We build paint booths for small metal and plastic parts, and still spray the awkward ones by hand. We want our own six-axis industrial robot arm to carry the spray gun.

1. Payload 5 kg at the tool flange. Its centre of mass lies up to 70 mm ahead of the flange and 50 mm off its axis. The arm must hold this at full stretch without a time limit.
2. Reach 1,256 mm from the upright axis to the wrist centre. The arm must swing through at least 300° about that axis.
3. Speeds: 185°/s on the three main axes, then 360, 410 and 500°/s toward the tool. It must return to a point within 0.2 mm.
4. It works in solvent vapour, Zone 1 to IEC 60079, under overspray, and is wiped down with thinner.
5. With the wrist straight, the last 300 mm behind the wrist centre must pass an opening 160 mm wide and 110 mm high.
6. Mass at most 125 kg.
7. If control is lost at full speed, the robot itself must halt its three main axes. Only parts that we can replace on site may be spoiled.
8. Any motor must be exchangeable without parting the moving links.
9. It must mate with:
   - a plinth with four M16 threads on a 250 mm square;
   - tools to ISO 9409-1-31.5-4-M5;
   - our cabinet, 200 V three-phase, 1,500 W. Its power cable ends in a fitted hood, 43 x 83 mm over the pegs. Two M23 cables carry intrinsically safe signals;
   - booth air, clean and dry, 0.3 MPa, 8 mm tube.
10. 400 robots a year. Works cost at most 12,000 euros each, and at most 100,000 euros for tooling.
11. We are a machine builder with a machining shop. We have no moulding or die-casting machines. Two fitters with a hoist build each robot.

The designer's answer:

**What the load asks of each joint**

The payload's centre of mass can lie √(156.5² + 50²) = 164 mm from the wrist centre, as the flange sits 86.5 mm out. That makes 5 x 9.81 x 0.164 = 8.1 N m about the bend axis, and about 9 N m with the wrist's own weight. About the twist axis it is 5 x 9.81 x 0.05 = 2.5 N m.

The shoulder sets the pace. I allow 13 kg for the lower arm, 12 for the elbow, 8 for the forearm and 2 for the wrist. Stretched out level, their centres lie at about 0.26, 0.58, 0.91 and 1.10 m, and the payload's at 1.22 m. Together they ask for 254 N m. These masses are estimates until the first castings are weighed.

**Keeping sparks away from vapour**

One way is a flameproof case round every motor. Weight at the far end rules it out: 1 kg more on each of two forearm motors adds about 17 N m at the shoulder, more than it can spare. The other way is to let the links themselves be the enclosure. Ordinary servo motors then sit inside closed castings, which are flushed with booth air and held above booth pressure. I take that.

The air must reach the dead ends, so three 3 mm tubes carry it to the motor can, the elbow's belt room and the forearm. It flows back through the links and leaves at the base. I expect 56, 37 and 36 litres a minute, 129 in all. The flow switch is made only above 110, and any two tubes bring at most 93, so one blocked tube stops the purge count. Two pressure switches set to 15 kPa each hold one channel of the stop circuit. A safety valve opens at 60 kPa.

The cabinet's hood passes a 48 x 86 mm window and is plugged in inside the purged box. The live connector therefore needs no protection of its own.

**Links and where the motors go**

The shoulder lies 200 mm ahead of the upright axis, the lower arm is 520 mm long, and the wrist centre is 519 mm along and 135 mm above the elbow. So 200 + 520 + √(519² + 135²) = 1,256 mm.

The shoulder motor sits on its axis, in a can on the turret. At the elbow the same layout would push the motor past 250 mm from the centre plane: its reducer ends at 129 mm and the motor is 126 mm long. I lay it across the housing above the joint, with a belt down to the reducer, and the cover ends at 180 mm.

A wrist motor is 100 mm long, and the fork is only 70 mm wide inside. Motors at the elbow with nested shafts would work, but they add tubes, bearings and bevel gears. The 160 mm opening lets both motors lie across the forearm, 159 and 219 mm behind the wrist centre, with a belt in each cheek. A mitre pair turns the second drive toward the flange.

**Drives, axis by axis**

The belts and the swivel's spur gears come before the reducers, so their play is divided by the ratio. A worm on the swivel with 0.1° of play would alone cost 2.2 mm at full reach. The three main axes get cycloidal reducers, the wrist axes lighter strain wave units.

- Swivel: 400 W, 36.57 x 84/26 = 118 to 1, 120 N m rated and 350 peak. It lifts nothing. With about 34 kg m² stretched out, 350 N m gives 10 rad/s², or full speed in 0.3 s.
- Shoulder: 750 W, 141 to 1. The motor's 2.39 N m makes 337 N m before losses; I count on 270 against 254. The brake holds 2.9 x 141 = 409 N m.
- Elbow: 400 W, 121 to 1, 118 N m against about 83.
- Roll and bend: 100 W each, 19 and 16 N m against 9.
- Twist: 100 W, 3.5 N m against 2.5. The reducer sets this limit.

At the asked speeds the main motors turn at up to 4,350 rpm of their 5,000, the small ones at up to 5,500 of 6,000.

The swivel reducer's own bearings carry the arm. At rest, the stretched arm and its payload tilt it with 254 + 40 x 9.81 x 0.2 = 332 N m; it bears 980. At the shoulder's peak of 800 N m the arm's inertia can push the tilt past that, so the controller must cap the shoulder at 600 N m and 16 rad/s²; the model's drive data still allow 800. Stretched out level, 600 - 254 = 346 N m speeds up about 22 kg m² at that rate, and the tilt is 600 + 40 x (9.81 + 0.65 x 16) x 0.2 = 762 N m.

**Holding steel reducers to aluminium links**

Eight M10 screws of grade 12.9 on a 52 mm circle clamp the lower arm to its reducer. At 40 kN each and a friction of 0.15 they grip 8 x 40,000 x 0.15 x 0.026 = 1,250 N m, against the 800 N m peak. Bare heads would crush the casting, so a hardened ring spreads the force to 140 MPa, below the alloy's 165 MPa yield. The elbow uses the same ring.

**Stopping a runaway arm**

A full-speed swivel overrun carries ½ x 34 x 3.23² = about 177 J. A rigid stop would pass that blow to the turret casting. Instead the turret's lug meets a 16 mm square post of soft S355. It bends at (16³/4) x 355/43 = 8.5 kN, so 177 J takes 21 mm, or 8° at 149 mm radius. A motor that still drives with 350 N m uses up 350/0.149 = 2.3 kN of that, and the post then bends about 29 mm, or 11°. Whether the lug still catches it there has to be worked out. The shoulder has a soft bar across two saddles, the elbow two urethane buffers. But the bar bends only at 22 to 32 kN, 96 mm off the axis, and so tilts the swivel reducer with up to 32,000 x 0.096 = 3,070 N m against the 980 it bears. The shoulder needs a softer bar with a longer stroke, or the swivel a reducer with stronger bearings; this has to be worked out, and costs swing or mass. Roll, bend and twist rely on the controller.

**Making 400 a year within the tooling budget**

There are thirteen cast shapes. Dies for all of them would spend the tooling money several times over, and machining from solid would waste most of each block. Sand casting needs only patterns and cores, and our shop mills the seats. It asks for draft, 3 mm of stock and walls of mostly 4 to 8 mm.

Moving links and cast covers are A356 aluminium. The base is grey iron: it is cheaper, its weight doesn't load any motor, and the mass limit allows it. Flat lids, motor plates and brackets are cut from plate or sheet; shafts and sleeves are turned. FKM gaskets are cut from 1 mm sheet on steel-rule dies. Three motor sizes serve six axes, and both forearm covers come from one pattern.

**The harness through the joints**

An outside cable would catch overspray. The harness runs up a 27 mm bore in the swivel, through 60 mm sleeves at shoulder and elbow, and through a 16 mm guard in the roll axis. At swivel and roll the wires lie loose, so that each twists by itself. It comes in two parts, plugged together behind the elbow's duct cover, so both are tested on the bench.

**Building and servicing it**

The build goes from base to tool: turret with its reducer, lower arm, elbow, forearm, wrist. Then the harnesses are drawn in, the wrist motors fitted and the covers closed. The fork's root has an access hole for the driver that reaches the roll screws. Every motor comes out through a cover, though the roll motor only once the elbow motor is out of its way; the shoulder's takes its input gear along. An eye bolt in the arm's head slings the arm meanwhile. The elbow's brake leaves with its motor too, so a second sling must hold the forearm first.

**Check against the brief**

The model that follows still lacks the shoulder's 600 N m cap, the cure for the shoulder's stop and any seals of PTFE or FFKM. The cap and the stop hold up its release, and so do the seals and the stops' urethane if our thinner holds ketones or acetates; the forearm's sling is the fitters' gear.

1. Payload: met on rated torque at elbow and wrist, not yet shown at the shoulder, where 270 against 254 N m leaves 16 N m spare on estimated masses. The castings must be weighed; if the load passes 270 N m, the shoulder needs a higher ratio or a larger motor. The motors' heat in closed castings under an endless hold is to be tested. The twist reducer alone carries the payload's tilt, and its rating for that is to be confirmed.
2. Reach 1,256 mm: met. Swing: met, 340°.
3. Speeds: met by motor speed and ratio. Return within 0.2 mm: to be tested.
4. Zone 1: to be tested and certified, purge time included. Solvent: FKM seals and painted castings, to be tested, as ketones and acetates in a thinner swell FKM. If ours holds either, the outer gaskets and seal lips must be of PTFE and the outer O-rings of FFKM, which costs more; the urethane pads and buffers of all three stops swell in them too and would need another material. Overspray: the harness runs inside and the shaft seals have dust lips, to be tested.
5. Opening: met, 142 x 97 mm.
6. Mass: met, 110 kg by calculation.
7. Runaway stop: not yet met at the shoulder, whose bar overloads the swivel reducer; the swivel's stroke under a driving motor and the elbow's buffers are to be worked out, then tested. Post or bar must be renewed after a full overrun, and that is heavy work: the turret has to be lifted off for the post, and the lower arm taken out for the bar.
8. Motor exchange: met, with arm and forearm slung.
9. Plinth, flange, hood, signal plugs and air: met, with four M16 screws on a 250 mm square, four M5 threads on a 31.5 mm circle, a 48 x 86 mm window for the 43 x 83 mm hood, two M23 sockets and an inlet for 8 mm tube. 1,500 W: to be worked out, then tested on a painting cycle, as the nameplates add up to 1,850 W.
10. Works cost and tooling: not costed; quotes for parts and patterns must be summed against both limits before release. Sand patterns, the iron base, shared motors and die-cut gaskets serve them.
11. Shop and labour: met. Raw castings are bought in, and heavy links are set in by hoist.

Two further points stay open. The bend axis also turns the twist drive, which the controller must cancel. The wires' life under twist must be proved by test before the first robot ships.

design.py (build123d, millimetres) builds the pieces and their assembly, and ends with product, the parts list, where each made piece names the folder of its shop programs. Its other words: bodies: what moves as one, the first standing still; joins: how the copies of a body hold; joints: a tree, each at 0 in the pose drawn; couples: gears, screws, belts and cables; order: each copy with the way it comes from, and how far; show: about six seconds of the product at work; stands: false if it is held, hung or bolted down; mounted: what a wall, door or bench holds; yearly: how many are made in a year; spec: the ratings, loads, sizes and flows of such a product; drives: what moves each axis; tools: tool points with their payload; unit: two parts of one bought reducer or screw; harnesses: wires and cables with their ends, holds and runs, cut to length; tolerances: datums, sizes and fits that matter, by piece. Part 1 of 5:

FILE: design.py
"""Six-axis painting robot with pressurised links: 5 kg payload, 1256 mm reach, 110 kg."""
import math
from collections import namedtuple
from functools import cache

from build123d import *


# ---------------------------------------------------------------- faces and patterns
# An outline is a list of circles (u, v, radius), anticlockwise, joined by tangents; a negative radius is a hollow.
# A profile is a list of corners (radius, height), with a fillet radius as a third number.


def level(z, way=1, x=0, y=0):
    return Plane((x, y, z), (1, 0, 0), (0, 0, way))


def side(y, way, x=0, z=0, turn=0):
    return Plane((x, y, z), (math.cos(math.radians(turn)), 0, math.sin(math.radians(turn))), (0, way, 0))


def across(x, way, z=0, y=0):
    return Plane((x, y, z), (0, way, 0), (way, 0, 0))


def around(plane, r, angle, height):
    """A face that looks outward from a plane's axis."""
    return Plane(plane.location * Rot(0, 0, angle) * across(r, 1, height).location)


def polar(r, angle):
    return r * math.cos(math.radians(angle)), r * math.sin(math.radians(angle))


def ring(d, count, start=0):
    return [polar(d / 2, start + 360 * k / count) for k in range(count)]


def paired(*points):
    return [(u, s * v) for u, v in points for s in ((1, -1) if v else (1,))]


def corners(u, v):
    return [(u, v), (-u, v), (-u, -v), (u, -v)]


def oblong(length, width, r, u=0, v=0):
    return [(u + a, v + b, r) for a, b in corners(length / 2 - r, width / 2 - r)]


def disc(d):
    return [(0, 0, d / 2)]


# ---------------------------------------------------------------- axes
SHOULDER_X, SHOULDER_Z = 200, 280
ARM_LENGTH, ARM_NEAR, ARM_FAR = 520, -88, -6
ARM_MID = (ARM_NEAR + ARM_FAR) / 2
ROLL_Z = 135  # roll axis above the elbow axis
WRIST_X = 519
FLANGE_X = 86.5
LEAN, RISE = 36.5, 16
SWIVEL_RANGE, ROLL_RANGE, BEND_RANGE, TWIST_RANGE = 170, 190, 145, 360
# The controller limits every range; swivel, shoulder and elbow meet a buffer about a degree beyond it
SHOULDER_RANGE = (-65, 120)  # from upright
ELBOW_RANGE = (-70, 140)  # from square to the lower arm; with the shoulder it covers -165 to +205 against the level
OVERRUN = 1

BASE = TURRET = Location()
ARM = Pos(SHOULDER_X, 0, SHOULDER_Z) * Rot(0, -LEAN, 0)
ELBOW = ARM * Pos(0, 0, ARM_LENGTH) * Rot(0, LEAN - RISE, 0)
FOREARM = ELBOW * Pos(0, 0, ROLL_Z)
WRIST = FOREARM * Pos(WRIST_X, 0, 0)
CENTRE = [(0, 0)]

# ---------------------------------------------------------------- general sizes
STOCK = 3  # machining stock on castings
DRAFT = math.tan(math.radians(1.2))
LEAD_IN, BEVEL, EDGE_BREAK, DEBURR = 0.5, 1.5, 0.5, 0.3
GASKET_SHEET, GASKET = 1, 0.8  # free and squeezed
SLIP = 0.04  # comes off a pilot's diameter
TIGHT, TIGHT_SMALL, SLIDING = 0.04, 0.01, 0.02  # one ring of each bearing is pressed, the other has play
SEAL_GRIP = 0.3  # a lip seal's interference on bore and shaft
GLAND = 0.75  # depth of an O-ring's gland, in cords
BACKLASH, KEY_ROOM = 0.06, 0.3
UNIT_GAP = 0.3  # between the parts of a bought unit
PITCH = {2: 0.4, 3: 0.5, 4: 0.7, 5: 0.8, 6: 1, 8: 1.25, 10: 1.5, 12: 1.75, 16: 2, 32: 1.5}
TAP_DRILL = {2: 1.6, 3: 2.5, 4: 3.3, 5: 4.2, 6: 5, 8: 6.8, 10: 8.5, 12: 10.2}
CLEAR = {2: 2.4, 3: 3.4, 4: 4.5, 5: 5.5, 6: 6.6, 8: 9, 10: 11, 16: 18}
HEAD = {2: (3.8, 1.5), 3: (5.5, 2.5), 4: (7, 3), 5: (8.5, 4), 6: (10, 5), 8: (13, 6), 10: (16, 8), 16: (24, 14)}  # ISO 4762: head, key
COUNTERBORE = {3: 6, 4: 8, 5: 10, 6: 11}
GREASE_WAY = 6
# A dowel is pressed into its reducer; its free half has play, clocks the link, and backs up the screws' grip
Dowel = namedtuple("Dowel", "d length play")
DOWEL, WRIST_DOWEL = Dowel(10, 20, 0.12), Dowel(4, 8, 0.06)
# Parallel keys to DIN 6885 A, by their shaft: width, height over the shaft, length. Each stops KEY_END short of the shaft's end.
# All 8 mm shafts take the 3 mm key that 100 W servo motors come with, so that one kind of keyway fits every small pulley.
KEYS, KEY_END = {6: (2, 0.8, 8), 8: (3, 1.2, 8), 14: (5, 2, 20), 19: (6, 2.5, 20)}, 2
# Each joint has two jig-drilled holes, one in either link. A gauge block's two taper pins seat in them only at the joint's zero
ZERO_D, ZERO_DEPTH = 4, 5

# A set of screws: the tapped face in its link's frame, looking at the heads, which bear grip above it.
Fixing = namedtuple("Fixing", "frame face points m length grip")

# ---------------------------------------------------------------- bought units
# AC servo motors. From the flange back: stator, brake, encoder. All shafts are keyed. seal: the oil seal in the pilot.
Motor = namedtuple("Motor", "square diagonal stator brake brake_d encoder encoder_d flange pilot pcd m count shaft reach rotor_d seal", defaults=(None,))
MOTOR_750 = Motor(120, 162, 62, 28, 112, 22, 60, 10, 110, 145, 8, 4, 19, 40, 62)
MOTOR_400 = Motor(60, 78, 72, 32, 58, 22, 44, 6, 50, 70, 5, 4, 14, 30, 30, (14, 24, 6))
MOTOR_100 = Motor(40, 53, 58, 24, 36, 18, 35, 5, 30, 46, 4, 2, 8, 17, 18)
MOTOR_PILOT = 3
SOCKET_SPAN, SOCKET_RISE = 6.5, 2  # power and encoder sockets, side by side on the encoder's cap

# Reducers, measured from the output face toward the input. body, flange: diameter, from, to. Screws: circle, count, thread.
# seal: bore and cord of the O-ring in the output face. ways: the angles of its grease inlet and outlet. flats: across a flange that isn't round.
# ramp: the lead-in on the output's edge, inward and along it. inner_seal: a second O-ring, inside the screw circle, where grease stands in the bore.
Reducer = namedtuple("Reducer", "output body flange case_screws output_screws hub hollow seal dowels ways flats pin ramp inner_seal", defaults=((), (), 0, DOWEL, (0.3, 0.3), None))
WAY_R = 36
SWIVEL_GEAR = Reducer(140, (181, 6, 58), (222, 26, 44), (197, 12, 8), (110, 8, 10), 46, 34, (128, 2), ring(110, 1), inner_seal=(75, 2))
SHOULDER_GEAR = Reducer(110, (130, 24, 52), (159, 36, 52), (146, 12, 6), (52, 8, 10), 30, 0, (95, 2), ring(2 * WAY_R, 2, 45), (90, 180), ramp=(3, 5.5))
ELBOW_GEAR = Reducer(100, (124, 17, 54), (145, 28, 40), (135, 12, 5), (52, 8, 10), 24, 0, (90, 2), ring(2 * WAY_R, 2, 45), (180, 270))
ROLL_GEAR = Reducer(60, (70, 2, 48.5), (90, 13, 20), (82, 12, 3), (40, 8, 4), 26, 21, (50, 1.5), ring(40, 1), pin=WRIST_DOWEL)
BEND_GEAR = Reducer(49, (62, 2, 29), (81, 22, 26), (71, 10, 3), (27, 8, 4), 14, 0, (40, 1.5), ring(30, 1), flats=71, pin=WRIST_DOWEL)
TWIST_GEAR = Reducer(34, (42, 2, 39), (60, 2, 7), (54, 6, 3), (13.5, 6, 3), 12, 0, None)
SWIVEL_RATIO, SHOULDER_RATIO, ELBOW_RATIO, ROLL_RATIO, BEND_RATIO, TWIST_RATIO = 36.57, 141, 121, 50, 80, 50
PINION_TEETH, WHEEL_TEETH, MITRE_TEETH = 26, 84, 20  # module 1
MITRE_FRONT, MITRE_SCREW, MITRE_MOUNT, MITRE_BORE = 9, 16.5, 20, 6  # from the cone's apex to the bore's mouth, the set screw and the hub's end; bore
MITRE_SHIM = (MITRE_BORE, 12, 0.5)  # behind each hub, picked between 0.1 and 1 thick to set the mesh
MITRE_SEAT, MITRE_SEAT_D = MITRE_MOUNT + MITRE_SHIM[2], 10


def case_flange(gear):
    d = gear.flange[0]
    return [(way * (d - gear.flats) / 2, 0, gear.flats / 2) for way in (-1, 1)] if gear.flats else disc(d)


def case_holes(gear):
    circle, count, _ = gear.case_screws
    return [(u, v) for u, v in ring(circle, count, 90) if abs(u) > 1] if gear.flats else ring(circle, count)


# Round-tooth belts. land: from the pitch line to the pulley's outside.
Belt = namedtuple("Belt", "pitch width land back depth groove")
BELT_5M, BELT_3M = Belt(5, 15, 0.57, 1.2, 2.2, 3.2), Belt(3, 9, 0.38, 0.8, 1.3, 2)
# The motors' pulleys have flanges. The driven ones have none, so that a belt slides on together with its motor.
Pulley = namedtuple("Pulley", "belt teeth bore flange_d hub length screw_z")
LARGE_PULLEY, SMALL_PULLEY = Pulley(BELT_5M, 24, 14, 42, 6, 24, 3), Pulley(BELT_3M, 24, 8, 26, 0, 12, 6)
ROLL_PULLEY_TEETH, ROLL_PULLEY_WIDTH, ROLL_PULLEY_WEB = 44, 10, 4

# Bearings and lip seals: bore, outside, width.
WHEEL_BEARING, SLEEVE_BEARING, WRIST_BEARING, SHAFT_BEARING = (40, 52, 7), (70, 90, 10), (50, 65, 7), (8, 16, 5)
SWIVEL_SEAL, TUBE_SEAL, SLEEVE_SEAL, INPUT_SEAL = (240, 270, 15), (32, 45, 7), (70, 92, 10), (30, 47, 7)
SHOULDER_SEAL, ROLL_SEAL, BEND_SEAL, TRUNNION_SEAL, FLANGE_SEAL = (110, 130, 8), (70, 85, 7), (62, 70, 5), (50, 60, 5), (40, 46, 4)
SHAFT_SEAL, SHAFT_RAMP = (8, 14, 4), (0.75, 2)  # keeps the mitre gears' grease from the twist belt; the bevel shaft's lead-in for it
CORD, THIN_CORD, ADAPTER_RING, TRUNNION_RING = 1.5, 1, 37, 48  # O-rings under flanges: cords, bores
CLIP_LEG, CLIP_WALL, CLIP_WIDTH, CLIP_REACH = 1.6, 2.3, 12, 8  # P-clips; reach: from the bundle's skin to the screw
TRUNK_D, ARM_TRUNK_D, WRIST_TRUNK_D, BRANCH_D, HOSE_D, CELL_D, CELL_LENGTH = 13, 11, 7, 5, 3, 15, 52
SWIVEL_PAD, SHOULDER_PAD = (16, 18, 7), (12, 40, 4)  # urethane: width, length, thickness
BUFFER_D, BUFFER_TIP, BUFFER_HIGH, BUFFER_PLATE, BUFFER_STUD = 30, 20, 20, 2, 10

# ---------------------------------------------------------------- base
FOOT, FOOT_TOP, FOOT_SEAT = oblong(290, 290, 18), 18, 16
ANCHORS, ANCHOR_WASHER, ANCHOR_SEAT_D, EARTH_SEAT_D = corners(125, 125), (17, 36, 5), 44, 26
ANCHOR_GRIP = FOOT_SEAT + ANCHOR_WASHER[2]  # the anchor screws are M16 x 50 and are cut off at the floor
FOOT_DOWELS = [(98, -134), (-98, 134)]
FOOT_RELIEF, FOOT_RELIEF_HIGH = oblong(24, 164, 4, 144), 3  # the foot's edges are clear of the floor between its corners
DRUM_D, DRUM_TOP, BASE_WALL = 286, 133, 8
DECK_LOW, DECK = 58, 72  # reducer 1 stands on the deck
FLOOR_SEAT, FLOOR_OPENING, FLOOR_MOUTH, FLOOR_PLATE_D, FLOOR_PLATE = 11, 190, 218, 220, 4
BOX_REAR, BOX_LOW, BOX_HALF = -325, 8, 122
BOX_PLAN = [(-60, 38, 40), (-215, BOX_HALF - 40, 40), (-360, BOX_HALF - 20, 20), (-360, 20 - BOX_HALF, 20), (-215, 40 - BOX_HALF, 40), (-60, -38, 40)]
BOX_SIDE = [(20, 104, 20), (-172, 140, -16), (-206, 135, 18), (-400, 133, 20), (-400, -20, 20), (20, -20, 20)]
BOX_END = [(BOX_HALF - 1, BOX_LOW + 1, 1), (112, 146, 7), (-112, 146, 7), (1 - BOX_HALF, BOX_LOW + 1, 1)]  # its rear face
BOX_LID, BOX_LID_THICK, BOX_OPENING = oblong(110, 224, 8), 10, oblong(80, 192, 10)
ENTRY, ENTRY_THICK, ENTRY_OPENING = oblong(232, 134, 6), 10, oblong(196, 96, 10)
RATING, RATING_THICK, RATING_PAD = oblong(56, 44, 2), 1, oblong(58, 46, 3)
BOX_RIB, BOX_RIB_HOLES = (side(-BOX_HALF - 6, -1, -292, 68, 90), [(-22, 0, 8), (22, 0, 8)]), ring(40, 2)  # takes a clamp for the paint hoses
# The swivel stop is a post of soft steel, with its foot in a deep pocket. Its pads take a slow bump. In an overrun at full speed, load and reach
# (175 J) its stem bends, at 9 to 17 kN, and halts the arm within 8 degrees: the turret's lug sees 60 MPa, and post and pads are renewed
STOP_R, STOP_THICK, STOP_SEAT, STOP_FOOT, STOP_POST = 149, 16, 80, (92, 18), (16, 75)  # widths and heights
STOP_POCKET = [(-141, -39.7, 6.5), (0, 0, -139.5), (-141, 39.7, 6.5), (-157, 39.7, 6.5), (-157, -39.7, 6.5)]
STOP_BOSS = oblong(52, 108, 12, -144)
SWIVEL_INLET = around(Plane.XY, DRUM_D / 2 - 1.3, 60, 84)  # grease goes in at the bottom of the well
FLOOR_SCREWS = Fixing(BASE, level(FLOOR_SEAT, -1), ring(206, 8, 22.5), 5, 12, FLOOR_PLATE + GASKET)
BOX_LID_SCREWS = Fixing(BASE, level(158, 1, -260), corners(47, 104) + corners(47, 35), 5, 16, 5 + GASKET)
ENTRY_SCREWS = Fixing(BASE, across(BOX_REAR, -1, 79), corners(107, 56) + corners(36, 56) + [(107, 0), (-107, 0)], 5, 18, ENTRY_THICK + GASKET)
RATING_SCREWS = Fixing(BASE, side(-BOX_HALF, -1, -242, 114), corners(24, 18), 2, 5, RATING_THICK)
EARTH_SCREW = Fixing(BASE, level(FOOT_SEAT, 1, -94, -133), CENTRE, 6, 10, 1.5)
SWIVEL_OUTPUT_SCREWS = Fixing(BASE, level(DECK, -1), ring(*SWIVEL_GEAR.output_screws[:2], 22.5), 10, 30, DECK - DECK_LOW)
TUBE_SCREWS = Fixing(BASE, level(DECK_LOW, -1), ring(48, 4, 45), 4, 10, 3)
STOP_SCREWS = Fixing(BASE, level(STOP_SEAT, 1, -STOP_R), paired((0, 33)), 8, 30, STOP_FOOT[1])
TUBE_D, TUBE_BORE, TUBE_LENGTH, TUBE_FLANGE = TUBE_SEAL[0], 27, 108, 58

# On the entry plate, seen from behind (the board from inside)
ENTRY_OUT = ENTRY_SCREWS.face.offset(GASKET + ENTRY_THICK)
ENTRY_BACK = across(BOX_REAR - GASKET, 1, ENTRY_SCREWS.face.origin.Z)
# The M23 signal sockets come wired on the harness, and go into a pocket from inside
SOCKETS, SOCKET_D, SOCKET_FLANGE, SOCKET_HOLES, SOCKET_DEPTH = [(-14, -31), (18, -31)], 23, oblong(29, 29, 3), ring(32, 4, 45), 17
SOCKET_POCKET, SOCKET_WALL, SOCKET_THICK = oblong(65, 33, 5.5, -2, -31), 4, 4
AIR_INLET, AIR_OUTLET, AIR_RELIEF, AIR_STUD = (14, 2), (-14, 2), (62, 20), 8
AIR_SWITCHES, SWITCH_LENGTH, DISTRIBUTOR_LENGTH, DISTRIBUTOR_PORTS = [(-14, 32), (14, 32)], 34, 24, ring(10, 3, 90)
BOARD_AT, BOARD, BOARD_THICK, BOARD_HOLES, STANDOFF = (-62, 20), oblong(64, 44, 3), 1.6, corners(27, 17), 8
SOCKET_SCREWS = Fixing(BASE, ENTRY_OUT.offset(-SOCKET_WALL), [(u + a, v + b) for u, v in SOCKETS for a, b in SOCKET_HOLES], 3, 8, SOCKET_WALL)
BOARD_SCREWS = Fixing(BASE, ENTRY_BACK.offset(STANDOFF), [(BOARD_AT[0] + a, BOARD_AT[1] + b) for a, b in BOARD_HOLES], 3, 6, BOARD_THICK)
# The cabinet's power cable keeps its hood, gland and gland plate. The hood (size 10B: 43 x 73 x 60, 83 over its pegs) passes the window,
# and is plugged in and locked inside the purged box, under its lid
POWER_AT, POWER_WINDOW, CABLE_GLAND_D, CABLE_GLAND_STUD = (-66, 0), oblong(48, 86, 4), 32, 12
GLAND_PLATE, GLAND_PLATE_THICK = oblong(70, 100, 8), 4
GLAND_PLATE_SCREWS = Fixing(BASE, Plane(ENTRY_OUT.location * Pos(*POWER_AT)), corners(29.5, 42) + ring(59, 2), 4, 10, GLAND_PLATE_THICK + GASKET)
# Bulkhead housing size 10B: flange 93 x 43, four M4 on 83 x 32, cut-out 60 x 35
POWER_FLANGE, POWER_HOUSING, POWER_HIGH, POWER_CUT_OUT = oblong(43, 93, 4), oblong(43, 73, 5), 29, oblong(35, 60, 2)
POWER_INSERT, POWER_EARS, POWER_TAIL = oblong(34, 48, 2), oblong(34, 64, 2), 4
POWER_SCREWS = Fixing(BASE, across(-202, -1, ENTRY_OUT.origin.Z, -POWER_AT[0]), corners(16, 41.5), 4, 10, 4)
# A rib on the box's floor, under the lid, takes the socket's bracket and one earth screw for each lug
FLOOR_RIB = level(24, 1, -260), oblong(34, 172, 16)
SOCKET_BRACKET_THICK, SOCKET_BRACKET_WIDE, SOCKET_BRACKET_FOOT, SOCKET_BRACKET_TOP = 4, 52, 70, 48
SOCKET_BRACKET_SCREWS = Fixing(BASE, Plane(FLOOR_RIB[0].location * Pos(0, -POWER_AT[0])), paired((0, 11)), 5, 12, SOCKET_BRACKET_THICK)
BOND_SCREWS = Fixing(BASE, FLOOR_RIB[0], [(0, 30), *((0, -38 - 12 * k) for k in range(4))], 4, 8, 1)  # the cable's earth, then those of the four links

# ---------------------------------------------------------------- turret
TURRET_WALL, TURRET_FLOOR, GEAR_ROOF, TURRET_TOP = 7, 163, 145, 266
TURRET_SEAT = DECK + SWIVEL_GEAR.flange[2]
SKIRT_INSIDE = 161
SKIRT = [(0, TURRET_SEAT - STOCK), (123, TURRET_SEAT - STOCK), (123, 166, 6), (SKIRT_INSIDE, 159, 6), (SKIRT_INSIDE, 135, 1), (168, 135, 1), (168, 170, 16),
         (129, 184, 14), (123, 194), (0, 194)]
TURRET_PLAN = [(62, 24, 30), (22, 96, 30), (0, 0, 128), (22, -96, 30), (62, -24, 30)]
TURRET_RIM, LID_FLANGE, LID_WALL = 17, 7, 5
TURRET_RIM_OPEN = (-130, 76)  # further forward, can and hub keep the hand off the rim
HUMP_HIGH, HUMP_FOOT, HUMP_TOP = 56, 108, 80
HUMP_FACETS = [(-30, 77, 46), (30, 77, 46), (0, 72, 30)]  # way it faces, distance at its foot and at its top
HUMP_CREST, HUMP_FALL = -12, 22  # its top falls away toward the arm, which stays clear of it over the stop's whole stroke
PAD_X, PAD_Z, PAD_Y, PAD_SPAN = (-56, -7), 213, 140, 18  # for two lifting brackets
# Two pads on the skirt take the swivel's pointer and switch dog: face, outline, depth, holes
SKIRT_PADS = [(side(-172, -1, 8, 166), oblong(40, 60, 6), 52, [(11, -17), (11, 3)]), (side(-169, -1, -34, 154), oblong(26, 36, 6), 16, [(4, -8), (4, 12)])]
SKIRT_POCKET, SKIRT_POCKET_TOP = oblong(20, 24, 6, 8, -144), 186  # the larger pad is cored out from under the skirt
CAN_START, CAN_SEAT, CAN_END, CAN_D, CAN_OPENING, CAP_HIGH = 14, 38, 166, 202, 176, 21
SHOULDER_SEAL_SEAT, CAN_MOUTH = CAN_START + 3, 118  # the shoulder's seal is pressed home against a step
CAN_FLANGE = [(0, 0, 105), (60, 82, 9)]
LIMIT_HOLES = [polar(94, angle) for angle in range(-75, 106, 30)]  # for blocks that narrow the shoulder's range
CAN_PAD, CAN_PAD_PLAN = level(SHOULDER_Z + 107, 1, 188, 48), oblong(46, 56, 6)
EYE_M, EYE_DEPTH = 10, 20  # for a DIN 580 M10 eye bolt, whose shank of 17 goes in until its collar seats
CHEEK_IN, CHEEK_OUT, CHEEK_TURN, CHEEK_RIM, RING_D = -106, -188, 211, 12, 126
PEAR, PEAR_EAR = [(0, 0, 60), (132, 0, 38)], 7.5
PEAR_DOME, PEAR_FLANGE, PEAR_HIGH, COVER_WALL = [(0, 0, 47), (132, 0, 25)], 8, 31, 4
PEAR_BOSSES, PEAR_BOSS_HIGH = [[(48, 47, 7), (46, 33, 10)], [(116, -36, 7), (114, -22, 10)]], 18  # two screws lie sunk in them
NECK = [(78, 210, 36), (54, 212, 40)]  # the harness passes from the turret to the cheek
CHEEK_RIB_D = 12  # four of the cover's screw bosses run down to the cheek's floor, and feed its rim as it freezes
BRIDGE = oblong(130, 102, 14, 95, 211)  # between turret and can
SWIVEL_OUTLET = Plane(around(Plane.XY, 156, 135, 180).location * Rot(-32, 0, 0))  # the old grease leaves from the top of the gear room
TRACK_BORE, TRACK_LOW, TRACK_HIGH, TRACK_GRIP, TRACK_LEAD = 228, 114, 134, 0.1, (3.5, 7)  # the swivel seal runs on a hardened ring
# The shoulder's stop is a bar of soft steel that lies across two saddles under the hub. In an overrun at full speed, load and reach (140 J) its arms
# bend, at 22 to 32 kN, and halt the arm within 4.5 degrees: lug and saddles see 120 MPa at most, and bar, pads and screws are renewed
BAR_TURN, BAR_R, BAR_THICK, BAR_WIDE, BAR_REACH = 210, 90, 12, 26, 47
BAR_ARMS = [(BAR_REACH, 0, 6), (0, 2, 6), (-BAR_REACH, 0, 6), (0, -2, 6)]
SADDLE, SADDLE_SPAN, SADDLE_SLOT = [(BAR_R + 4, -22, 4), (134, -34, 4), (134, 34, 4), (BAR_R + 4, 22, 4)], (42, 68), oblong(112, 13.5, 2)
SWIVEL_MOTOR_X = -(PINION_TEETH + WHEEL_TEETH) / 2
PINION_WIDTH, PINION_LENGTH, PINION_HUB, PINION_SCREW = 11, 24, 23, 18
SLEEVE_FLANGE, SLEEVE_PILOT, SLEEVE_BORE, SLEEVE_WALL, SLEEVE_LENGTH = (92, 4), 72, 60, 16, 40
ADAPTER_D, ADAPTER_THICK = 168, 16
HUB_FACE = CAN_SEAT - SHOULDER_GEAR.flange[1]
ADAPTER_Y = HUB_FACE + SHOULDER_GEAR.flange[2]


def shoulder(y, way, turn=0):
    return side(y, way, SHOULDER_X, SHOULDER_Z, turn)


SWIVEL_CASE_SCREWS = Fixing(TURRET, level(TURRET_SEAT, -1), ring(*SWIVEL_GEAR.case_screws[:2]), 8, 35, 18)
SWIVEL_MOTOR_SCREWS = Fixing(TURRET, level(TURRET_FLOOR, 1, SWIVEL_MOTOR_X), ring(MOTOR_400.pcd, 4, 45), 5, 16, MOTOR_400.flange)
LID_SCREWS = Fixing(TURRET, level(TURRET_TOP), paired(polar(120, 160), polar(120, 120), polar(120, 78), (77, 42)), 5, 16, LID_FLANGE + GASKET)
CAP_SCREWS = Fixing(TURRET, shoulder(CAN_END, 1), ring(184, 8, 22.5), 4, 20, 11 + GASKET)
PEAR_SCREWS = Fixing(TURRET, shoulder(CHEEK_OUT, -1, CHEEK_TURN), paired((-35, 42), (48, 47), (116, 36)) + [(165, 0)], 5, 16, PEAR_FLANGE + GASKET)
BAR_SCREWS = Fixing(TURRET, Plane(around(shoulder(ARM_MID, -1), BAR_R + BAR_THICK, BAR_TURN, 0).location * Rot(180, 0, 90)), ring(2 * BAR_REACH, 2), 4, 14, 7)
SHOULDER_SLEEVE_SCREWS = Fixing(TURRET, shoulder(CHEEK_IN - SLEEVE_WALL, -1), ring(83, 4, 45), 4, 12, SLEEVE_FLANGE[1])
SHOULDER_CASE_SCREWS = Fixing(TURRET, shoulder(CAN_SEAT, 1), ring(*SHOULDER_GEAR.case_screws[:2]), 6, 35, 25)
SHOULDER_MOTOR_SCREWS = Fixing(TURRET, shoulder(ADAPTER_Y + ADAPTER_THICK, 1), ring(MOTOR_750.pcd, 4, 45), 8, 25, MOTOR_750.flange)
# The shoulder's input gear is keyed, and an end screw draws it against the tip of the motor's shaft, whose centre hole is tapped to DIN 332 DS.
# The screw's head is bedded in sealant. The gear enters the input seal nose first, on a ramp
INPUT_GEAR_SCREW = Fixing(TURRET, shoulder(ADAPTER_Y + ADAPTER_THICK - MOTOR_750.reach, -1), CENTRE, 6, 20, 9)
SHAFT_TAP_DEPTH, INPUT_RAMP = 16, (1.25, 3)

# ---------------------------------------------------------------- lower arm: z from shoulder to elbow
ARM_SIDE = [(0, 0, 84), (-113, 385, 200), (0, ARM_LENGTH, 60), (-77, 423, -50), (-130, 135, -100)]
ARM_EDGE, ARM_WALL = 14, 7
HUB_NEAR, HUB_FAR, HUB_D, HUB_WEB = CHEEK_IN + 2, CAN_START - 2, 174, 14
HEAD_NEAR, HEAD_FAR, HEAD_D, HEAD_FACE, HEAD_WEB = -90, 86, 133, 75, 14
HATCH, HATCH_THICK, HATCH_OPENING, HATCH_AT = oblong(96, 138, 8), 8, oblong(66, 112, 10), (27, 254)
ARM_PADS, ARM_PAD_Y, ARM_PAD_SPAN = [(24, 139), (27, 365)], -96, 31
HEAD_BOSS_TURN, ARM_MOUTH = 112, 82
# Ribs inside hub and head join each reducer's web to the bearing's ring. They feed ring, lugs and boss as these freeze, and back up the lugs
HUB_RIB, HUB_RIB_TURNS = oblong(40, 20, 6, 76), (-10, 126, 238)
HEAD_RIB, HEAD_RIB_TURNS = oblong(30, 20, 6, 62), (90 - HEAD_BOSS_TURN, 90, 90 + HEAD_BOSS_TURN)
HEAD_THROAT = 8  # a chamfer inside keeps the wall even where the beam blends into the head
HEAD_BOSS = Plane(Pos(0, 25, ARM_LENGTH) * Rot(0, HEAD_BOSS_TURN, 0) * Pos(0, 0, 70))  # takes an eye bolt, to sling the arm
HUB_LUG = [(72, 4, 4), (98, 4, 4), (86, 14, 11), (62, 34, 4)]  # out from the axis, and back from the face that meets the pad
HUB_MARK = Plane(around(side(0, -1), 85.5, -18, 77).location * Rot(-16, 0, 0)), [(9, 0, 1), (0, 4, 1), (-9, 0, 1), (0, -4, 1)]  # the shoulder's home mark
FRONT_PAD = Plane(around(side(0, -1, 0, ARM_LENGTH), 61, 12.75, 58).location * Pos(-75, 0)), oblong(26, 24, 3)
CLAMP_RING = (30, 69, 5)  # spreads the output screws' 40 kN each over the casting, at 140 MPa
SHOULDER_OUTPUT_SCREWS = Fixing(ARM, side(HUB_FACE, -1), ring(*SHOULDER_GEAR.output_screws[:2], 22.5), 10, 35, HUB_WEB + CLAMP_RING[2])
ELBOW_OUTPUT_SCREWS = Fixing(ARM, side(HEAD_FACE, -1, 0, ARM_LENGTH), ring(*ELBOW_GEAR.output_screws[:2], 22.5), 10, 35, HEAD_WEB + CLAMP_RING[2])
# Grease goes to and from both reducers through the webs: mouth and length of each way
ARM_PORTS = [(around(side(y, 1, 0, z), r, angle, -7), r - WAY_R) for gear, y, z, r in ((SHOULDER_GEAR, HUB_FACE, 0, 86.3), (ELBOW_GEAR, HEAD_FACE, ARM_LENGTH, 64))
             for angle in gear.ways]
HATCH_SCREWS = Fixing(ARM, side(-98, -1, *HATCH_AT), corners(40, 61) + [(40, 0), (-40, 0)], 5, 12, 3 + GASKET)
ARM_BOND_SCREW = Fixing(ARM, side(-32, -1, 46, 262), CENTRE, 4, 8, 1)

# ---------------------------------------------------------------- elbow housing: x along the forearm, origin on the elbow axis
ELBOW_TURN, ELBOW_SPAN, ELBOW_WALL, ELBOW_RIM = 75, 130, 6, 12  # the cheeks lean forward, to the axis of motor 3
ELBOW_MOTOR_AT = polar(ELBOW_SPAN, ELBOW_TURN)
DUCT_CHEEK, DUCT_IN, DUCT_BACK, DUCT_OUT = [(0, 0, 66), (ELBOW_SPAN, 0, 38)], HEAD_NEAR - 2, -120, -148
DUCT_DOME, DUCT_HIGH = [(0, 0, 48), (ELBOW_SPAN, 0, 26)], 25
DUCT_BOSSES, DUCT_BOSS, DUCT_BOSS_HIGH = [(97, -34.5, 12.4), (29, 49.8, -12.4)], oblong(28, 20, 3), 16  # u, v, turn
BELT_CHEEK, BELT_IN, BELT_OUT = [(0, 0, 87), (ELBOW_SPAN, 0, 53)], HEAD_FAR + 2, 143
BARREL_RIB = around(side(0, -1, *ELBOW_MOTOR_AT), 44, -68, 72), oblong(7, 32, 3)  # under the cross barrel
BELT_HIGH, ELBOW_FLANGE = 36, 7
ELBOW_SEAT = HEAD_FACE + ELBOW_GEAR.flange[1]
ELBOW_MOTOR_Y, ELBOW_PLATE_THICK = 137, 5
ELBOW_PLATE = [(0, 0, 39.5), (-34, 39, 7), (-34, -39, 7)]
BODY_D, BODY_Z, BODY_REAR, BODY_FRONT = 116, ROLL_Z + 4, -17, 138  # it ends square behind
BODY_COLLAR = oblong(119, 122, 42, 0, -2)
TOP_COVER, TOP_COVER_THICK, TOP_OPENING = oblong(114, 82, 8), 12, oblong(94, 62, 6)
TOP_FLANGE, TOP_PAD_HOLES = 6, paired((-26, 20), (24, 20))  # two pads for the paint valves' bracket stand between its screws
TOP_STEPS = [oblong(14, 110, 6.5), oblong(36, 110, 11, 58), *(oblong(28, 28, 5.5, -60, v) for v in (-43, 43))]
COLLAR_HOLES = [around(across(0, 1, BODY_Z + 17, -17.5), 42.2, angle, 104) for angle in (128, 146)]
REAR_HIGH, REAR_BOSS = 13, 12
ROLL_FACE = 178
ROLL_SEAT, ROLL_INPUT, ROLL_INPUT_D = ROLL_FACE - ROLL_GEAR.flange[2], ROLL_FACE - 56, 34
ROLL_SPAN, ROLL_MOTOR_X = 36.2, 109.5  # belt of 59 teeth
BRACKET_THICK, BRACKET_WIDE, BRACKET_FOOT, BRACKET_DROP, BRACKET_SEAT = 4, 58, 17, 7, ROLL_Z + 56
BRACKET_SHIM = (4, 8, 0.5)  # picked between 0.1 and 1 thick to tension the roll belt
# Where the elbow's buffers meet the front and the back of the lower arm, and their seats on the housing
STRIKES = [around(side(0, -1, x, z), 0, facing, -y) for x, y, z, facing in ((72.2, -32, -47.2, 12.75), (-28.3, -69, -90.2, 188))]
BUFFER_SEATS = [Plane(Rot(0, limit + way * OVERRUN, 0) * strike.location * Pos(0, 0, BUFFER_HIGH) * Rot(180, 0, 0))
                for strike, limit, way in zip(STRIKES, ELBOW_RANGE, (-1, 1))]
ELBOW_CASE_SCREWS = Fixing(ELBOW, side(ELBOW_SEAT, 1), ring(*ELBOW_GEAR.case_screws[:2]), 5, 20, 12)
ELBOW_SLEEVE_SCREWS = Fixing(ELBOW, side(DUCT_IN - SLEEVE_WALL, -1), SHOULDER_SLEEVE_SCREWS.points, 4, 12, SLEEVE_FLANGE[1])
DUCT_SCREWS = Fixing(ELBOW, side(DUCT_OUT, -1, turn=ELBOW_TURN), paired((-46, 38), (30, 54), (97, 40)) + [(163, 0)], 4, 16, ELBOW_FLANGE + GASKET)
BELT_COVER_SCREWS = Fixing(ELBOW, side(BELT_OUT, 1, turn=ELBOW_TURN), paired((-66, 47), (20, 78), (110, 54)) + [(177, 0)], 4, 35, 26 + GASKET)
ELBOW_PLATE_SCREWS = Fixing(ELBOW, side(ELBOW_MOTOR_Y, 1, *ELBOW_MOTOR_AT, ELBOW_TURN), paired((-13, 36), (-32, 39)), 4, 12, ELBOW_PLATE_THICK)
ELBOW_MOTOR_SCREWS = Fixing(ELBOW, side(ELBOW_MOTOR_Y, -1, *ELBOW_MOTOR_AT, ELBOW_TURN), ring(MOTOR_400.pcd, 4, 45), 5, 12, MOTOR_400.flange)
TOP_SCREWS = Fixing(ELBOW, level(ROLL_Z + 66, 1, 81), corners(52, 35) + paired((0, 36)), 4, 16, TOP_FLANGE + GASKET)
REAR_SCREWS = Fixing(ELBOW, across(BODY_REAR, -1, BODY_Z), ring(102, 4, 45), 4, 12, 5 + GASKET)
ROLL_CASE_SCREWS = Fixing(ELBOW, across(ROLL_SEAT, 1, ROLL_Z), ring(*ROLL_GEAR.case_screws[:2]), 3, 16, 7)
ROLL_PULLEY_SCREWS = Fixing(ELBOW, across(ROLL_INPUT, -1, ROLL_Z), ring(27.5, 6), 3, 8, ROLL_PULLEY_WEB)
BRACKET_SCREWS = Fixing(ELBOW, level(BRACKET_SEAT - BRACKET_SHIM[2], 1, ROLL_MOTOR_X), paired((12, 24)), 4, 12, BRACKET_THICK + BRACKET_SHIM[2])
ROLL_MOTOR_SCREWS = Fixing(ELBOW, across(ROLL_MOTOR_X, -1, ROLL_Z + ROLL_SPAN), ring(MOTOR_100.pcd, 2), 4, 10, MOTOR_100.flange)

# ---------------------------------------------------------------- forearm: x along the roll axis
FOREARM_SIDE = [(550, 11, 28), (410, -253, 300), (217, 3, 44), (217, -3, 44), (410, 253, 300), (550, -11, 28)]
FOREARM_HALF, FOREARM_CROWN, FOREARM_WALL, FOREARM_RIM, FOREARM_COVER = 56, 1.5, 6, 13, 14
FOREARM_START, FOREARM_NECK, FOREARM_WEB, FOREARM_PORT = BODY_FRONT + 1.5, 100, 8, 30
FORK_ROOT, FORK_HALF, FORK_RAW, FORK_WALL = 398, 35, 37, 6  # half the gap between the milled pads, and between the cast faces
FORK_EDGE = 1
ACCESS_D, ACCESS_COVER_D, ACCESS_THICK, ACCESS_FACE = 48, 66, 4, 403  # the driver reaches the roll output screws through the fork's root
WRIST_MOTOR_Y, WRIST_PLATE, WRIST_PLATE_THICK, PULLEY_Y = 48, oblong(46, 64, 5), 4, 52.5
PULLEY_END = PULLEY_Y + SMALL_PULLEY.length
BEND_SPAN, TWIST_SPAN = 159, 219  # belts of 130 and 170 teeth
GUARD_D, GUARD_BORE, GUARD_COLLAR, GUARD_LENGTH = 19, 16, (33, 3), 73
BEND_FACE = 23
# The M4 output screws of roll and bend take 4 N m and 6 kN each. Hardened rings spread that over the castings at 130 MPa or less;
# at a friction of 0.15 the joints grip 144 and 97 N m
ROLL_CLAMP_RING, BEND_CLAMP_RING = (31, 48, 4), (19, 34.5, 2)
ROLL_OUTPUT_SCREWS = Fixing(FOREARM, across(ROLL_FACE, 1), ring(*ROLL_GEAR.output_screws[:2], 22.5), 4, 20, FOREARM_WEB + ROLL_CLAMP_RING[2])
ACCESS_SCREWS = Fixing(FOREARM, across(ACCESS_FACE, 1), ring(58, 4, 45), 3, 10, ACCESS_THICK + GASKET)
COVER_HOLES = paired((197, 35), (252, 40.5), (315, 40.5), (415, 40.5), (491, 36), (565, 26))
NEAR_COVER_SCREWS, FAR_COVER_SCREWS = (Fixing(FOREARM, side(way * FOREARM_HALF, way), COVER_HOLES, 4, 12, 5 + GASKET) for way in (-1, 1))
BEND_PLATE_SCREWS = Fixing(FOREARM, side(WRIST_MOTOR_Y, 1, WRIST_X - BEND_SPAN), corners(13, 27), 4, 10, WRIST_PLATE_THICK)
TWIST_PLATE_SCREWS = BEND_PLATE_SCREWS._replace(face=side(-WRIST_MOTOR_Y, -1, WRIST_X - TWIST_SPAN))
BEND_MOTOR_SCREWS = Fixing(FOREARM, side(WRIST_MOTOR_Y, -1, WRIST_X - BEND_SPAN), ring(MOTOR_100.pcd, 2, -45), 4, 10, MOTOR_100.flange)
TWIST_MOTOR_SCREWS = BEND_MOTOR_SCREWS._replace(face=side(-WRIST_MOTOR_Y, 1, WRIST_X - TWIST_SPAN))
BEND_CASE_SCREWS = Fixing(FOREARM, side(BEND_FACE + BEND_GEAR.flange[1], 1, WRIST_X), case_holes(BEND_GEAR), 3, 10, 4)  # 2 d deep; 1.7 N m, 3 kN each

# ---------------------------------------------------------------- wrist: origin at the wrist centre
WRIST_D, WRIST_HALF, WRIST_WEB, WRIST_BORE = 78, FORK_HALF - 1, 5, 35
NOSE_D, NOSE_RING_D, NOSE_END, TWIST_FACE = 62, 65, 81, 73
NOSE_SEAT = TWIST_FACE - TWIST_GEAR.flange[2]
TRUNNION_OUT, TRUNNION_IN = 48, MITRE_MOUNT + 2
SHAFT_SEAL_SEAT, TRUNNION_BORE = TRUNNION_IN + SHAFT_BEARING[2] + 1 + SHAFT_SEAL[2], 12  # the seal lies on a shoulder, behind the inner bearing
TRUNNION_SEAT, TRUNNION_TOP, TRUNNION_CORNER = WRIST_HALF - 2, TRUNNION_OUT + 1.5, 1.4  # the corner's chamfer is an O-ring's gland
FLANGE_D, FLANGE_PCD, FLANGE_RECESS, FLANGE_M = 40, 31.5, (20, 8.5), 5  # ISO 9409-1-31.5-4-M5
# Grease inlet and outlet of the mitre gears; the strain wave units are greased for life
WRIST_PORTS = [around(side(0, -1), WRIST_D / 2, angle, 8) for angle in (150, 240)]
BEND_OUTPUT_SCREWS = Fixing(WRIST, side(BEND_FACE, -1), ring(*BEND_GEAR.output_screws[:2], 22.5), 4, 14, WRIST_WEB + BEND_CLAMP_RING[2])
TRUNNION_SCREWS = Fixing(WRIST, side(-TRUNNION_SEAT, -1), ring(42, 4, 45), 3, 25, TRUNNION_TOP - TRUNNION_SEAT)
NOSE_SCREWS = Fixing(WRIST, across(NOSE_SEAT, 1), ring(*TWIST_GEAR.case_screws[:2]), 3, 20, 11.5)
FLANGE_SCREWS = Fixing(WRIST, across(TWIST_FACE, 1), ring(*TWIST_GEAR.output_screws[:2], 30), 3, 10, FLANGE_X - TWIST_FACE - FLANGE_RECESS[1])

# ---------------------------------------------------------------- harness clips
# The face has its origin at the screw and u along the bundle, which lies toward +v.
Clip = namedtuple("Clip", "frame face d")
BASE_CLIP = Clip(BASE, level(46, -1, -78, 14), TRUNK_D)
TURRET_CLIP = Clip(TURRET, Plane((30, -38, 260), (*polar(1, 110), 0), (0, 0, 1)), TRUNK_D)
CHEEK_CLIP = Clip(TURRET, Plane(shoulder(-176, -1, CHEEK_TURN).location * Pos(84, -13)), ARM_TRUNK_D)
LOW_ARM_CLIP, HIGH_ARM_CLIP = (Clip(ARM, side(-32, -1, HATCH_AT[0] + 8, HATCH_AT[1] + up, 90), ARM_TRUNK_D) for up in (-30, 30))
DUCT_CLIP = Clip(ELBOW, Plane(side(-143, -1, turn=ELBOW_TURN).location * Pos(78, -13)), ARM_TRUNK_D)
ROLL_CLIP = Clip(ELBOW, across(23, -1, ROLL_Z - 15, -34), WRIST_TRUNK_D)
FOREARM_CLIP = Clip(FOREARM, side(-3.5, -1, 244, -8), WRIST_TRUNK_D)
BEND_CLIP = Clip(FOREARM, side(-3.5, -1, 330, 16), BRANCH_D)
ELBOW_GEAR_BACK, ELBOW_GEAR_TAPS = HEAD_FACE + ELBOW_GEAR.body[2], (135, 255)  # two M5 in the back of the elbow reducer's case, for a clip and a nozzle
HOSE_CLIP_SEAT, ELBOW_NOZZLE = (side(ELBOW_GEAR_BACK, 1, *polar(56, angle), angle - turn) for angle, turn in zip(ELBOW_GEAR_TAPS, (65, 110)))
HOSE_CLIP = Clip(ELBOW, HOSE_CLIP_SEAT, HOSE_D)  # leads the tube along beside the belt, 20 clear of it
CELL_AT = (-66, -38)
CELL_CLIP = Clip(BASE, Plane(ENTRY_BACK.location * Pos(*CELL_AT)), CELL_D)
CELL_SCREW = Fixing(BASE, CELL_CLIP.face, CENTRE, 4, 6, CLIP_LEG)
TURRET_BOND_SCREW = Fixing(TURRET, Plane(TURRET_CLIP.face.location * Pos(0, -24)), CENTRE, 4, 8, 1)
ELBOW_BOND_SCREW = Fixing(ELBOW, Plane(DUCT_CLIP.face.location * Pos(12, 36, -6)), CENTRE, 4, 8, 1)
FOREARM_BOND_SCREW = Fixing(FOREARM, Plane(FOREARM_CLIP.face.location * Pos(0, -17)), CENTRE, 4, 8, 1)

# The purge air comes out at the three far ends: in the motor can, at the foot of the elbow's belt room, and beyond the wrist motors,
# where a jet blows into each belt room
FOREARM_NOZZLE, CAN_NOZZLE_AT, PILLAR, NOZZLE_MOUTH = side(-3.5, -1, 384, -26.5, 180), polar(73, 165), 100, across(13, 1, 7)
ELBOW_GEAR_HOLES, ELBOW_GEAR_TAP_DEPTH = [(face.origin.X, -face.origin.Z) for face in (HOSE_CLIP_SEAT, ELBOW_NOZZLE)], 8

# Threads in the covers' rims, for screws that push them off their gaskets
LID_JACKS, PEAR_JACKS, DUCT_JACKS, FOREARM_JACKS = paired((-2.5, 121)), [(20, 52), (90, -40)], [(120, 36), (-33, -51)], paired((275, 40), (571, 0))


# ================================================================ shapes
def outline(circles, inset=0):
    """The face inside an outline, drawn in by inset."""
    rounds = [(Vector(u, v), r - inset) for u, v, r in circles]
    if len(rounds) == 1:
        return Face(Wire.make_circle(rounds[0][1], Plane(rounds[0][0])))
    spans = []
    for (a, ra), (b, rb) in zip(rounds, rounds[1:] + rounds[:1]):
        angle = math.atan2((b - a).Y, (b - a).X) - math.acos((ra - rb) / (b - a).length)
        out = Vector(math.cos(angle), math.sin(angle))
        spans.append((a + out * ra, b + out * rb))
    edges = []
    for (start, end), (following, _) in zip(spans, spans[1:] + spans[:1]):
        edges += [Edge.make_line(start, end), Edge.make_tangent_arc(end, end - start, following)]
    return Face(Wire(edges))


def prism(plane, circles, low, high, inset=0):
    return plane * Solid.extrude(Pos(0, 0, low) * outline(circles, inset), (0, 0, high - low))


def drafted(plane, circles, levels, edges=(0, 0)):
    """A loft through an outline at rising (height, inset) levels, its lowest and highest edges rounded."""
    solid = Solid.make_loft([Pos(0, 0, h) * outline(circles, inset).outer_wire() for h, inset in levels], ruled=True)
    for end, r in zip((0, -1), edges):
        if r:
            solid = solid.fillet(r, solid.faces().sort_by(Axis.Z)[end].edges())
    return plane * solid


def boss(plane, circles, root, top=STOCK, edge=0):
    """A pad that has its outline at the plane and widens toward its root, below it."""
    return drafted(plane, circles, [(-root, -root * DRAFT), (top, top * DRAFT)], (0, edge))


def bevelled_pad(plane, d, root):
    """A round pad whose stock is cast with a bevel, so that facing leaves its rim broken."""
    return spun(plane, [(0, -root), (d / 2, -root), (d / 2, -EDGE_BREAK), (d / 2 - EDGE_BREAK - STOCK, STOCK), (0, STOCK)])


def section(profile):
    """The half section of a round piece, in the XZ plane."""
    face = Face(Wire.make_polygon([p[:2] for p in profile]))
    for r, h, radius in (p for p in profile if len(p) == 3):
        face = face.fillet_2d(radius, [face.vertices().sort_by_distance((r, h, 0))[0]])
    return Plane.XZ * face


def spun(plane, profile):
    return plane * Solid.revolve(section(profile), 360, Axis.Z)


def rod(plane, d, low, high, at=(0, 0)):
    return plane * Solid.make_cylinder(d / 2, high - low, Plane((*at, low)))


def blended(body, other, r, above=-math.inf):
    """Two bodies as one, with a fillet where they meet."""
    both = body.fuse(other)
    return both.fillet(r, [edge for edge in new_edges(body, other, combined=both) if edge.center().Z > above])


def flipped(plane, depth=0):
    """The face on the other side of a wall."""
    return Plane(plane.origin - plane.z_dir * depth, plane.x_dir, -plane.z_dir)


ALONG_Y = side(0, 1)  # heights are y
SIDE_VIEW = side(0, -1)  # outlines are x and z, heights are -y
ALONG_X = across(0, 1)

# ================================================================ machined features
# Each cuts the part that is being built, and is noted in CUTS for the machinist.
Cut = namedtuple("Cut", "kind plane points d depth more")
CUTS = []


def lathed(profile):
    """A turned body, about z."""
    CUTS.append(Cut("turn", Plane.XY, profile, 0, 0, {}))
    revolve(section(profile), Axis.Z)


def faced(plane, circles, margin=2, high=STOCK + 1):
    """A flat seat: all that stands over the plane within the outline and its margin."""
    CUTS.append(Cut("face", plane, circles, margin, high, {}))
    add(prism(plane, circles, 0, high, -margin), mode=Mode.SUBTRACT, clean=False)


def broken(plane, *outlines, inset=0, span=None):
    """Breaks the rim of a face that the outlines make up together: all round, or over a span of u."""
    CUTS.append(Cut("edge", plane, outlines[0], inset, EDGE_BREAK, {"outlines": outlines, "span": span}))
    levels = [(h, inset + EDGE_BREAK + h) for h in (-3 * EDGE_BREAK, EDGE_BREAK / 2)]
    rim = Part() + [prism(Plane.XY, circles, levels[0][0], levels[1][0], inset - EDGE_BREAK) for circles in outlines]
    rim -= [drafted(Plane.XY, circles, levels) for circles in outlines]
    for u, way in zip(span or (), (1, -1)):
        rim = Part() + rim.split(across(u, way))
    add(plane * rim, mode=Mode.SUBTRACT, clean=False)


def deburred(plane, points, d):
    """Counterbores that open in a curved face: their rims are drawn sharp, and a chamfer mill breaks them."""
    CUTS.append(Cut("rim", plane, points, d, DEBURR, {}))


def sunk(plane, points, profile):
    tool = spun(Plane.XY, profile)
    add([plane.location * Pos(u, v) * tool for u, v in points], mode=Mode.SUBTRACT, clean=False)


def bored(plane, d, depth, rough=0, points=CENTRE, fit=True, above=0):
    """A round seat with a flat floor, out of a hole of diameter rough; one that fits has a lead-in."""
    CUTS.append(Cut("bore", plane, points, d, depth, {"rough": rough, "fit": fit, "above": above}))
    mouth = [(d / 2, -LEAD_IN), (d / 2 + LEAD_IN, 0)] if fit else [(d / 2, above)]
    sunk(plane, points, [(0, -depth), (d / 2, -depth), *mouth, (0, mouth[-1][1])])


def sealed_bore(plane, d, depth, rough, cord=CORD):
    """A seat for a pilot, with a gland at its mouth for an O-ring under the flange."""
    bored(plane, d + 2 * (LEAD_IN + cord), GLAND * cord, rough, fit=False)
    bored(plane.offset(-GLAND * cord), d, depth - GLAND * cord, rough)

def spigot(plane, d, depth, clear):
    """A round pilot with a lead-in, freed out to the diameter clear."""
    CUTS.append(Cut("spigot", plane, CENTRE, d, depth, {"clear": clear}))
    sunk(plane, CENTRE, [(d / 2, -depth), (clear / 2, -depth), (clear / 2, 0), (d / 2 - 1, 0), (d / 2, -1)])


def back_faced(plane, d, depth, through):
    """A seat behind a wall, cut through its middle hole."""
    CUTS.append(Cut("back", plane, CENTRE, d, depth, {"through": through}))
    add(rod(plane, d, -depth - 2 * STOCK, -depth), mode=Mode.SUBTRACT, clean=False)


def point_of(d):
    return d / 2 / math.tan(math.radians(59))


def drilled(plane, points, d, depth, reamed=False):
    CUTS.append(Cut("ream" if reamed else "drill", plane, points, d, depth, {}))
    sunk(plane, points, [(0, -depth - point_of(d)), (d / 2, -depth), (d / 2, 0), (0, 0)])


def threaded(plane, points, m, depth, through=False):
    """Tapped holes; a blind one is drilled two pitches deeper than its thread."""
    CUTS.append(Cut("tap", plane, points, m, depth, {"through": through}))
    core, floor = TAP_DRILL[m], depth + 2 * PITCH[m]
    end = [(0, -depth)] if through else [(0, -floor - point_of(core)), (core / 2, -floor), (core / 2, -depth)]
    sunk(plane, points, [*end, (m / 2, -depth), (m / 2, 0), (0, 0)])


def open_thread(plane, points, m, depth):
    """Tapped holes that stay empty until the user needs them: their mouths are countersunk."""
    threaded(plane, points, m, depth)
    CUTS[-1].more["countersink"] = m + 2 * EDGE_BREAK
    sunk(plane, points, [(0, -m / 2 - EDGE_BREAK), (m / 2 + EDGE_BREAK, 0), (0, 0)])


def tapped(fixing):
    threaded(fixing.face, fixing.points, fixing.m, math.ceil(fixing.length - fixing.grip + 1.5 * PITCH[fixing.m]))


def cleared(fixing, thick, seat=None, points=None):
    """Holes for a set of screws through a piece that stands on z = 0, counterbored down to seat."""
    points = points or fixing.points
    if seat:
        bored(level(thick), COUNTERBORE[fixing.m], thick - seat, points=points, fit=False, above=1)
    drilled(level(seat or thick), points, CLEAR[fixing.m], (seat or thick) + 0.5)


def key_outline(d):
    width, _, length = KEYS[d]
    return [(0, way * (length - width) / 2, width / 2) for way in (-1, 1)]


def key_floor(d, end, way=1):
    """The floor of the keyway on a shaft's +x side, near the end that points along way."""
    width, over, length = KEYS[d]
    return across(d / 2 + over - width, 1, end - way * (KEY_END + length / 2))


def key_seat(d, floor):
    width, over, _ = KEYS[d]
    CUTS.append(Cut("keyway", floor.offset(width - over), [circle[:2] for circle in key_outline(d)], width, width - over, {}))
    add(prism(floor, key_outline(d), 0, width), mode=Mode.SUBTRACT)


def port(face, m, d, depth):
    """A grease way, tapped at its mouth for a plug."""
    threaded(face, CENTRE, m, m + 2 * PITCH[m])
    drilled(face, CENTRE, d, depth)


def zero_hole(face):
    drilled(face, CENTRE, ZERO_D, ZERO_DEPTH)


def bond_seat(fixing):
    faced(fixing.face, disc(12))
    tapped(fixing)


def clip_seat(clip, through=0):
    faced(clip.face, clip_pad(clip), 2)
    threaded(clip.face, CENTRE, 5, through or 8, bool(through))


def clip_pad(clip):
    reach = clip.d / 2 + CLIP_REACH
    return oblong(14, reach + 11, 5, 0, reach / 2 - 1.5)


# ================================================================ base
@cache
def base_skin():
    r = DRUM_D / 2
    with BuildPart() as box:
        add(drafted(Plane.XY, BOX_PLAN, [(BOX_LOW, 0), (170, 162 * DRAFT)]))
        add(prism(SIDE_VIEW, BOX_SIDE, -150, 150), mode=Mode.INTERSECT)
        flanks = [f for f in box.faces() if 0 < f.normal_at().Z < 0.1]
        fillet([e for f in flanks for e in f.edges() if e.bounding_box().min.Z > 100], 7)
        split(bisect_by=across(BOX_REAR - STOCK, 1))
    with BuildPart() as skin:
        add(drafted(Plane.XY, FOOT, [(-STOCK, 0.3), (BOX_LOW, 0), (FOOT_TOP + 10, 0.5)]))
        add(spun(Plane.XY.rotated((0, 0, 45)), [(0, -STOCK), (210, -STOCK), (210, FOOT_TOP), (r - 0.6, FOOT_TOP, 7), (r - 0.6, FOOT_TOP + 10), (0, FOOT_TOP + 10)]), mode=Mode.INTERSECT)
        fillet([e for f in skin.faces() if 0.01 < f.normal_at().Z < 0.1 for e in f.edges() if e.bounding_box().min.Z > FOOT_SEAT], 2.5)
        add(blended(drafted(Plane.XY, disc(DRUM_D), [(BOX_LOW, 0), (DRUM_TOP + STOCK, 128 * DRAFT)]), box.part, 8, BOX_LOW + 1))
        add(boss(BOX_LID_SCREWS.face, BOX_LID, 14))
        add(boss(level(DRUM_TOP), STOP_BOSS, 14))
        add(boss(*BOX_RIB, 11, 0, 3))
        with PolarLocations(0, 4):
            add(drafted(Plane.XY, FOOT_RELIEF, [(-STOCK, 0), (FOOT_RELIEF_HIGH, 2 * STOCK * DRAFT)]), mode=Mode.SUBTRACT)
        add(boss(RATING_SCREWS.face, RATING_PAD, 6, 2))
    return skin.part
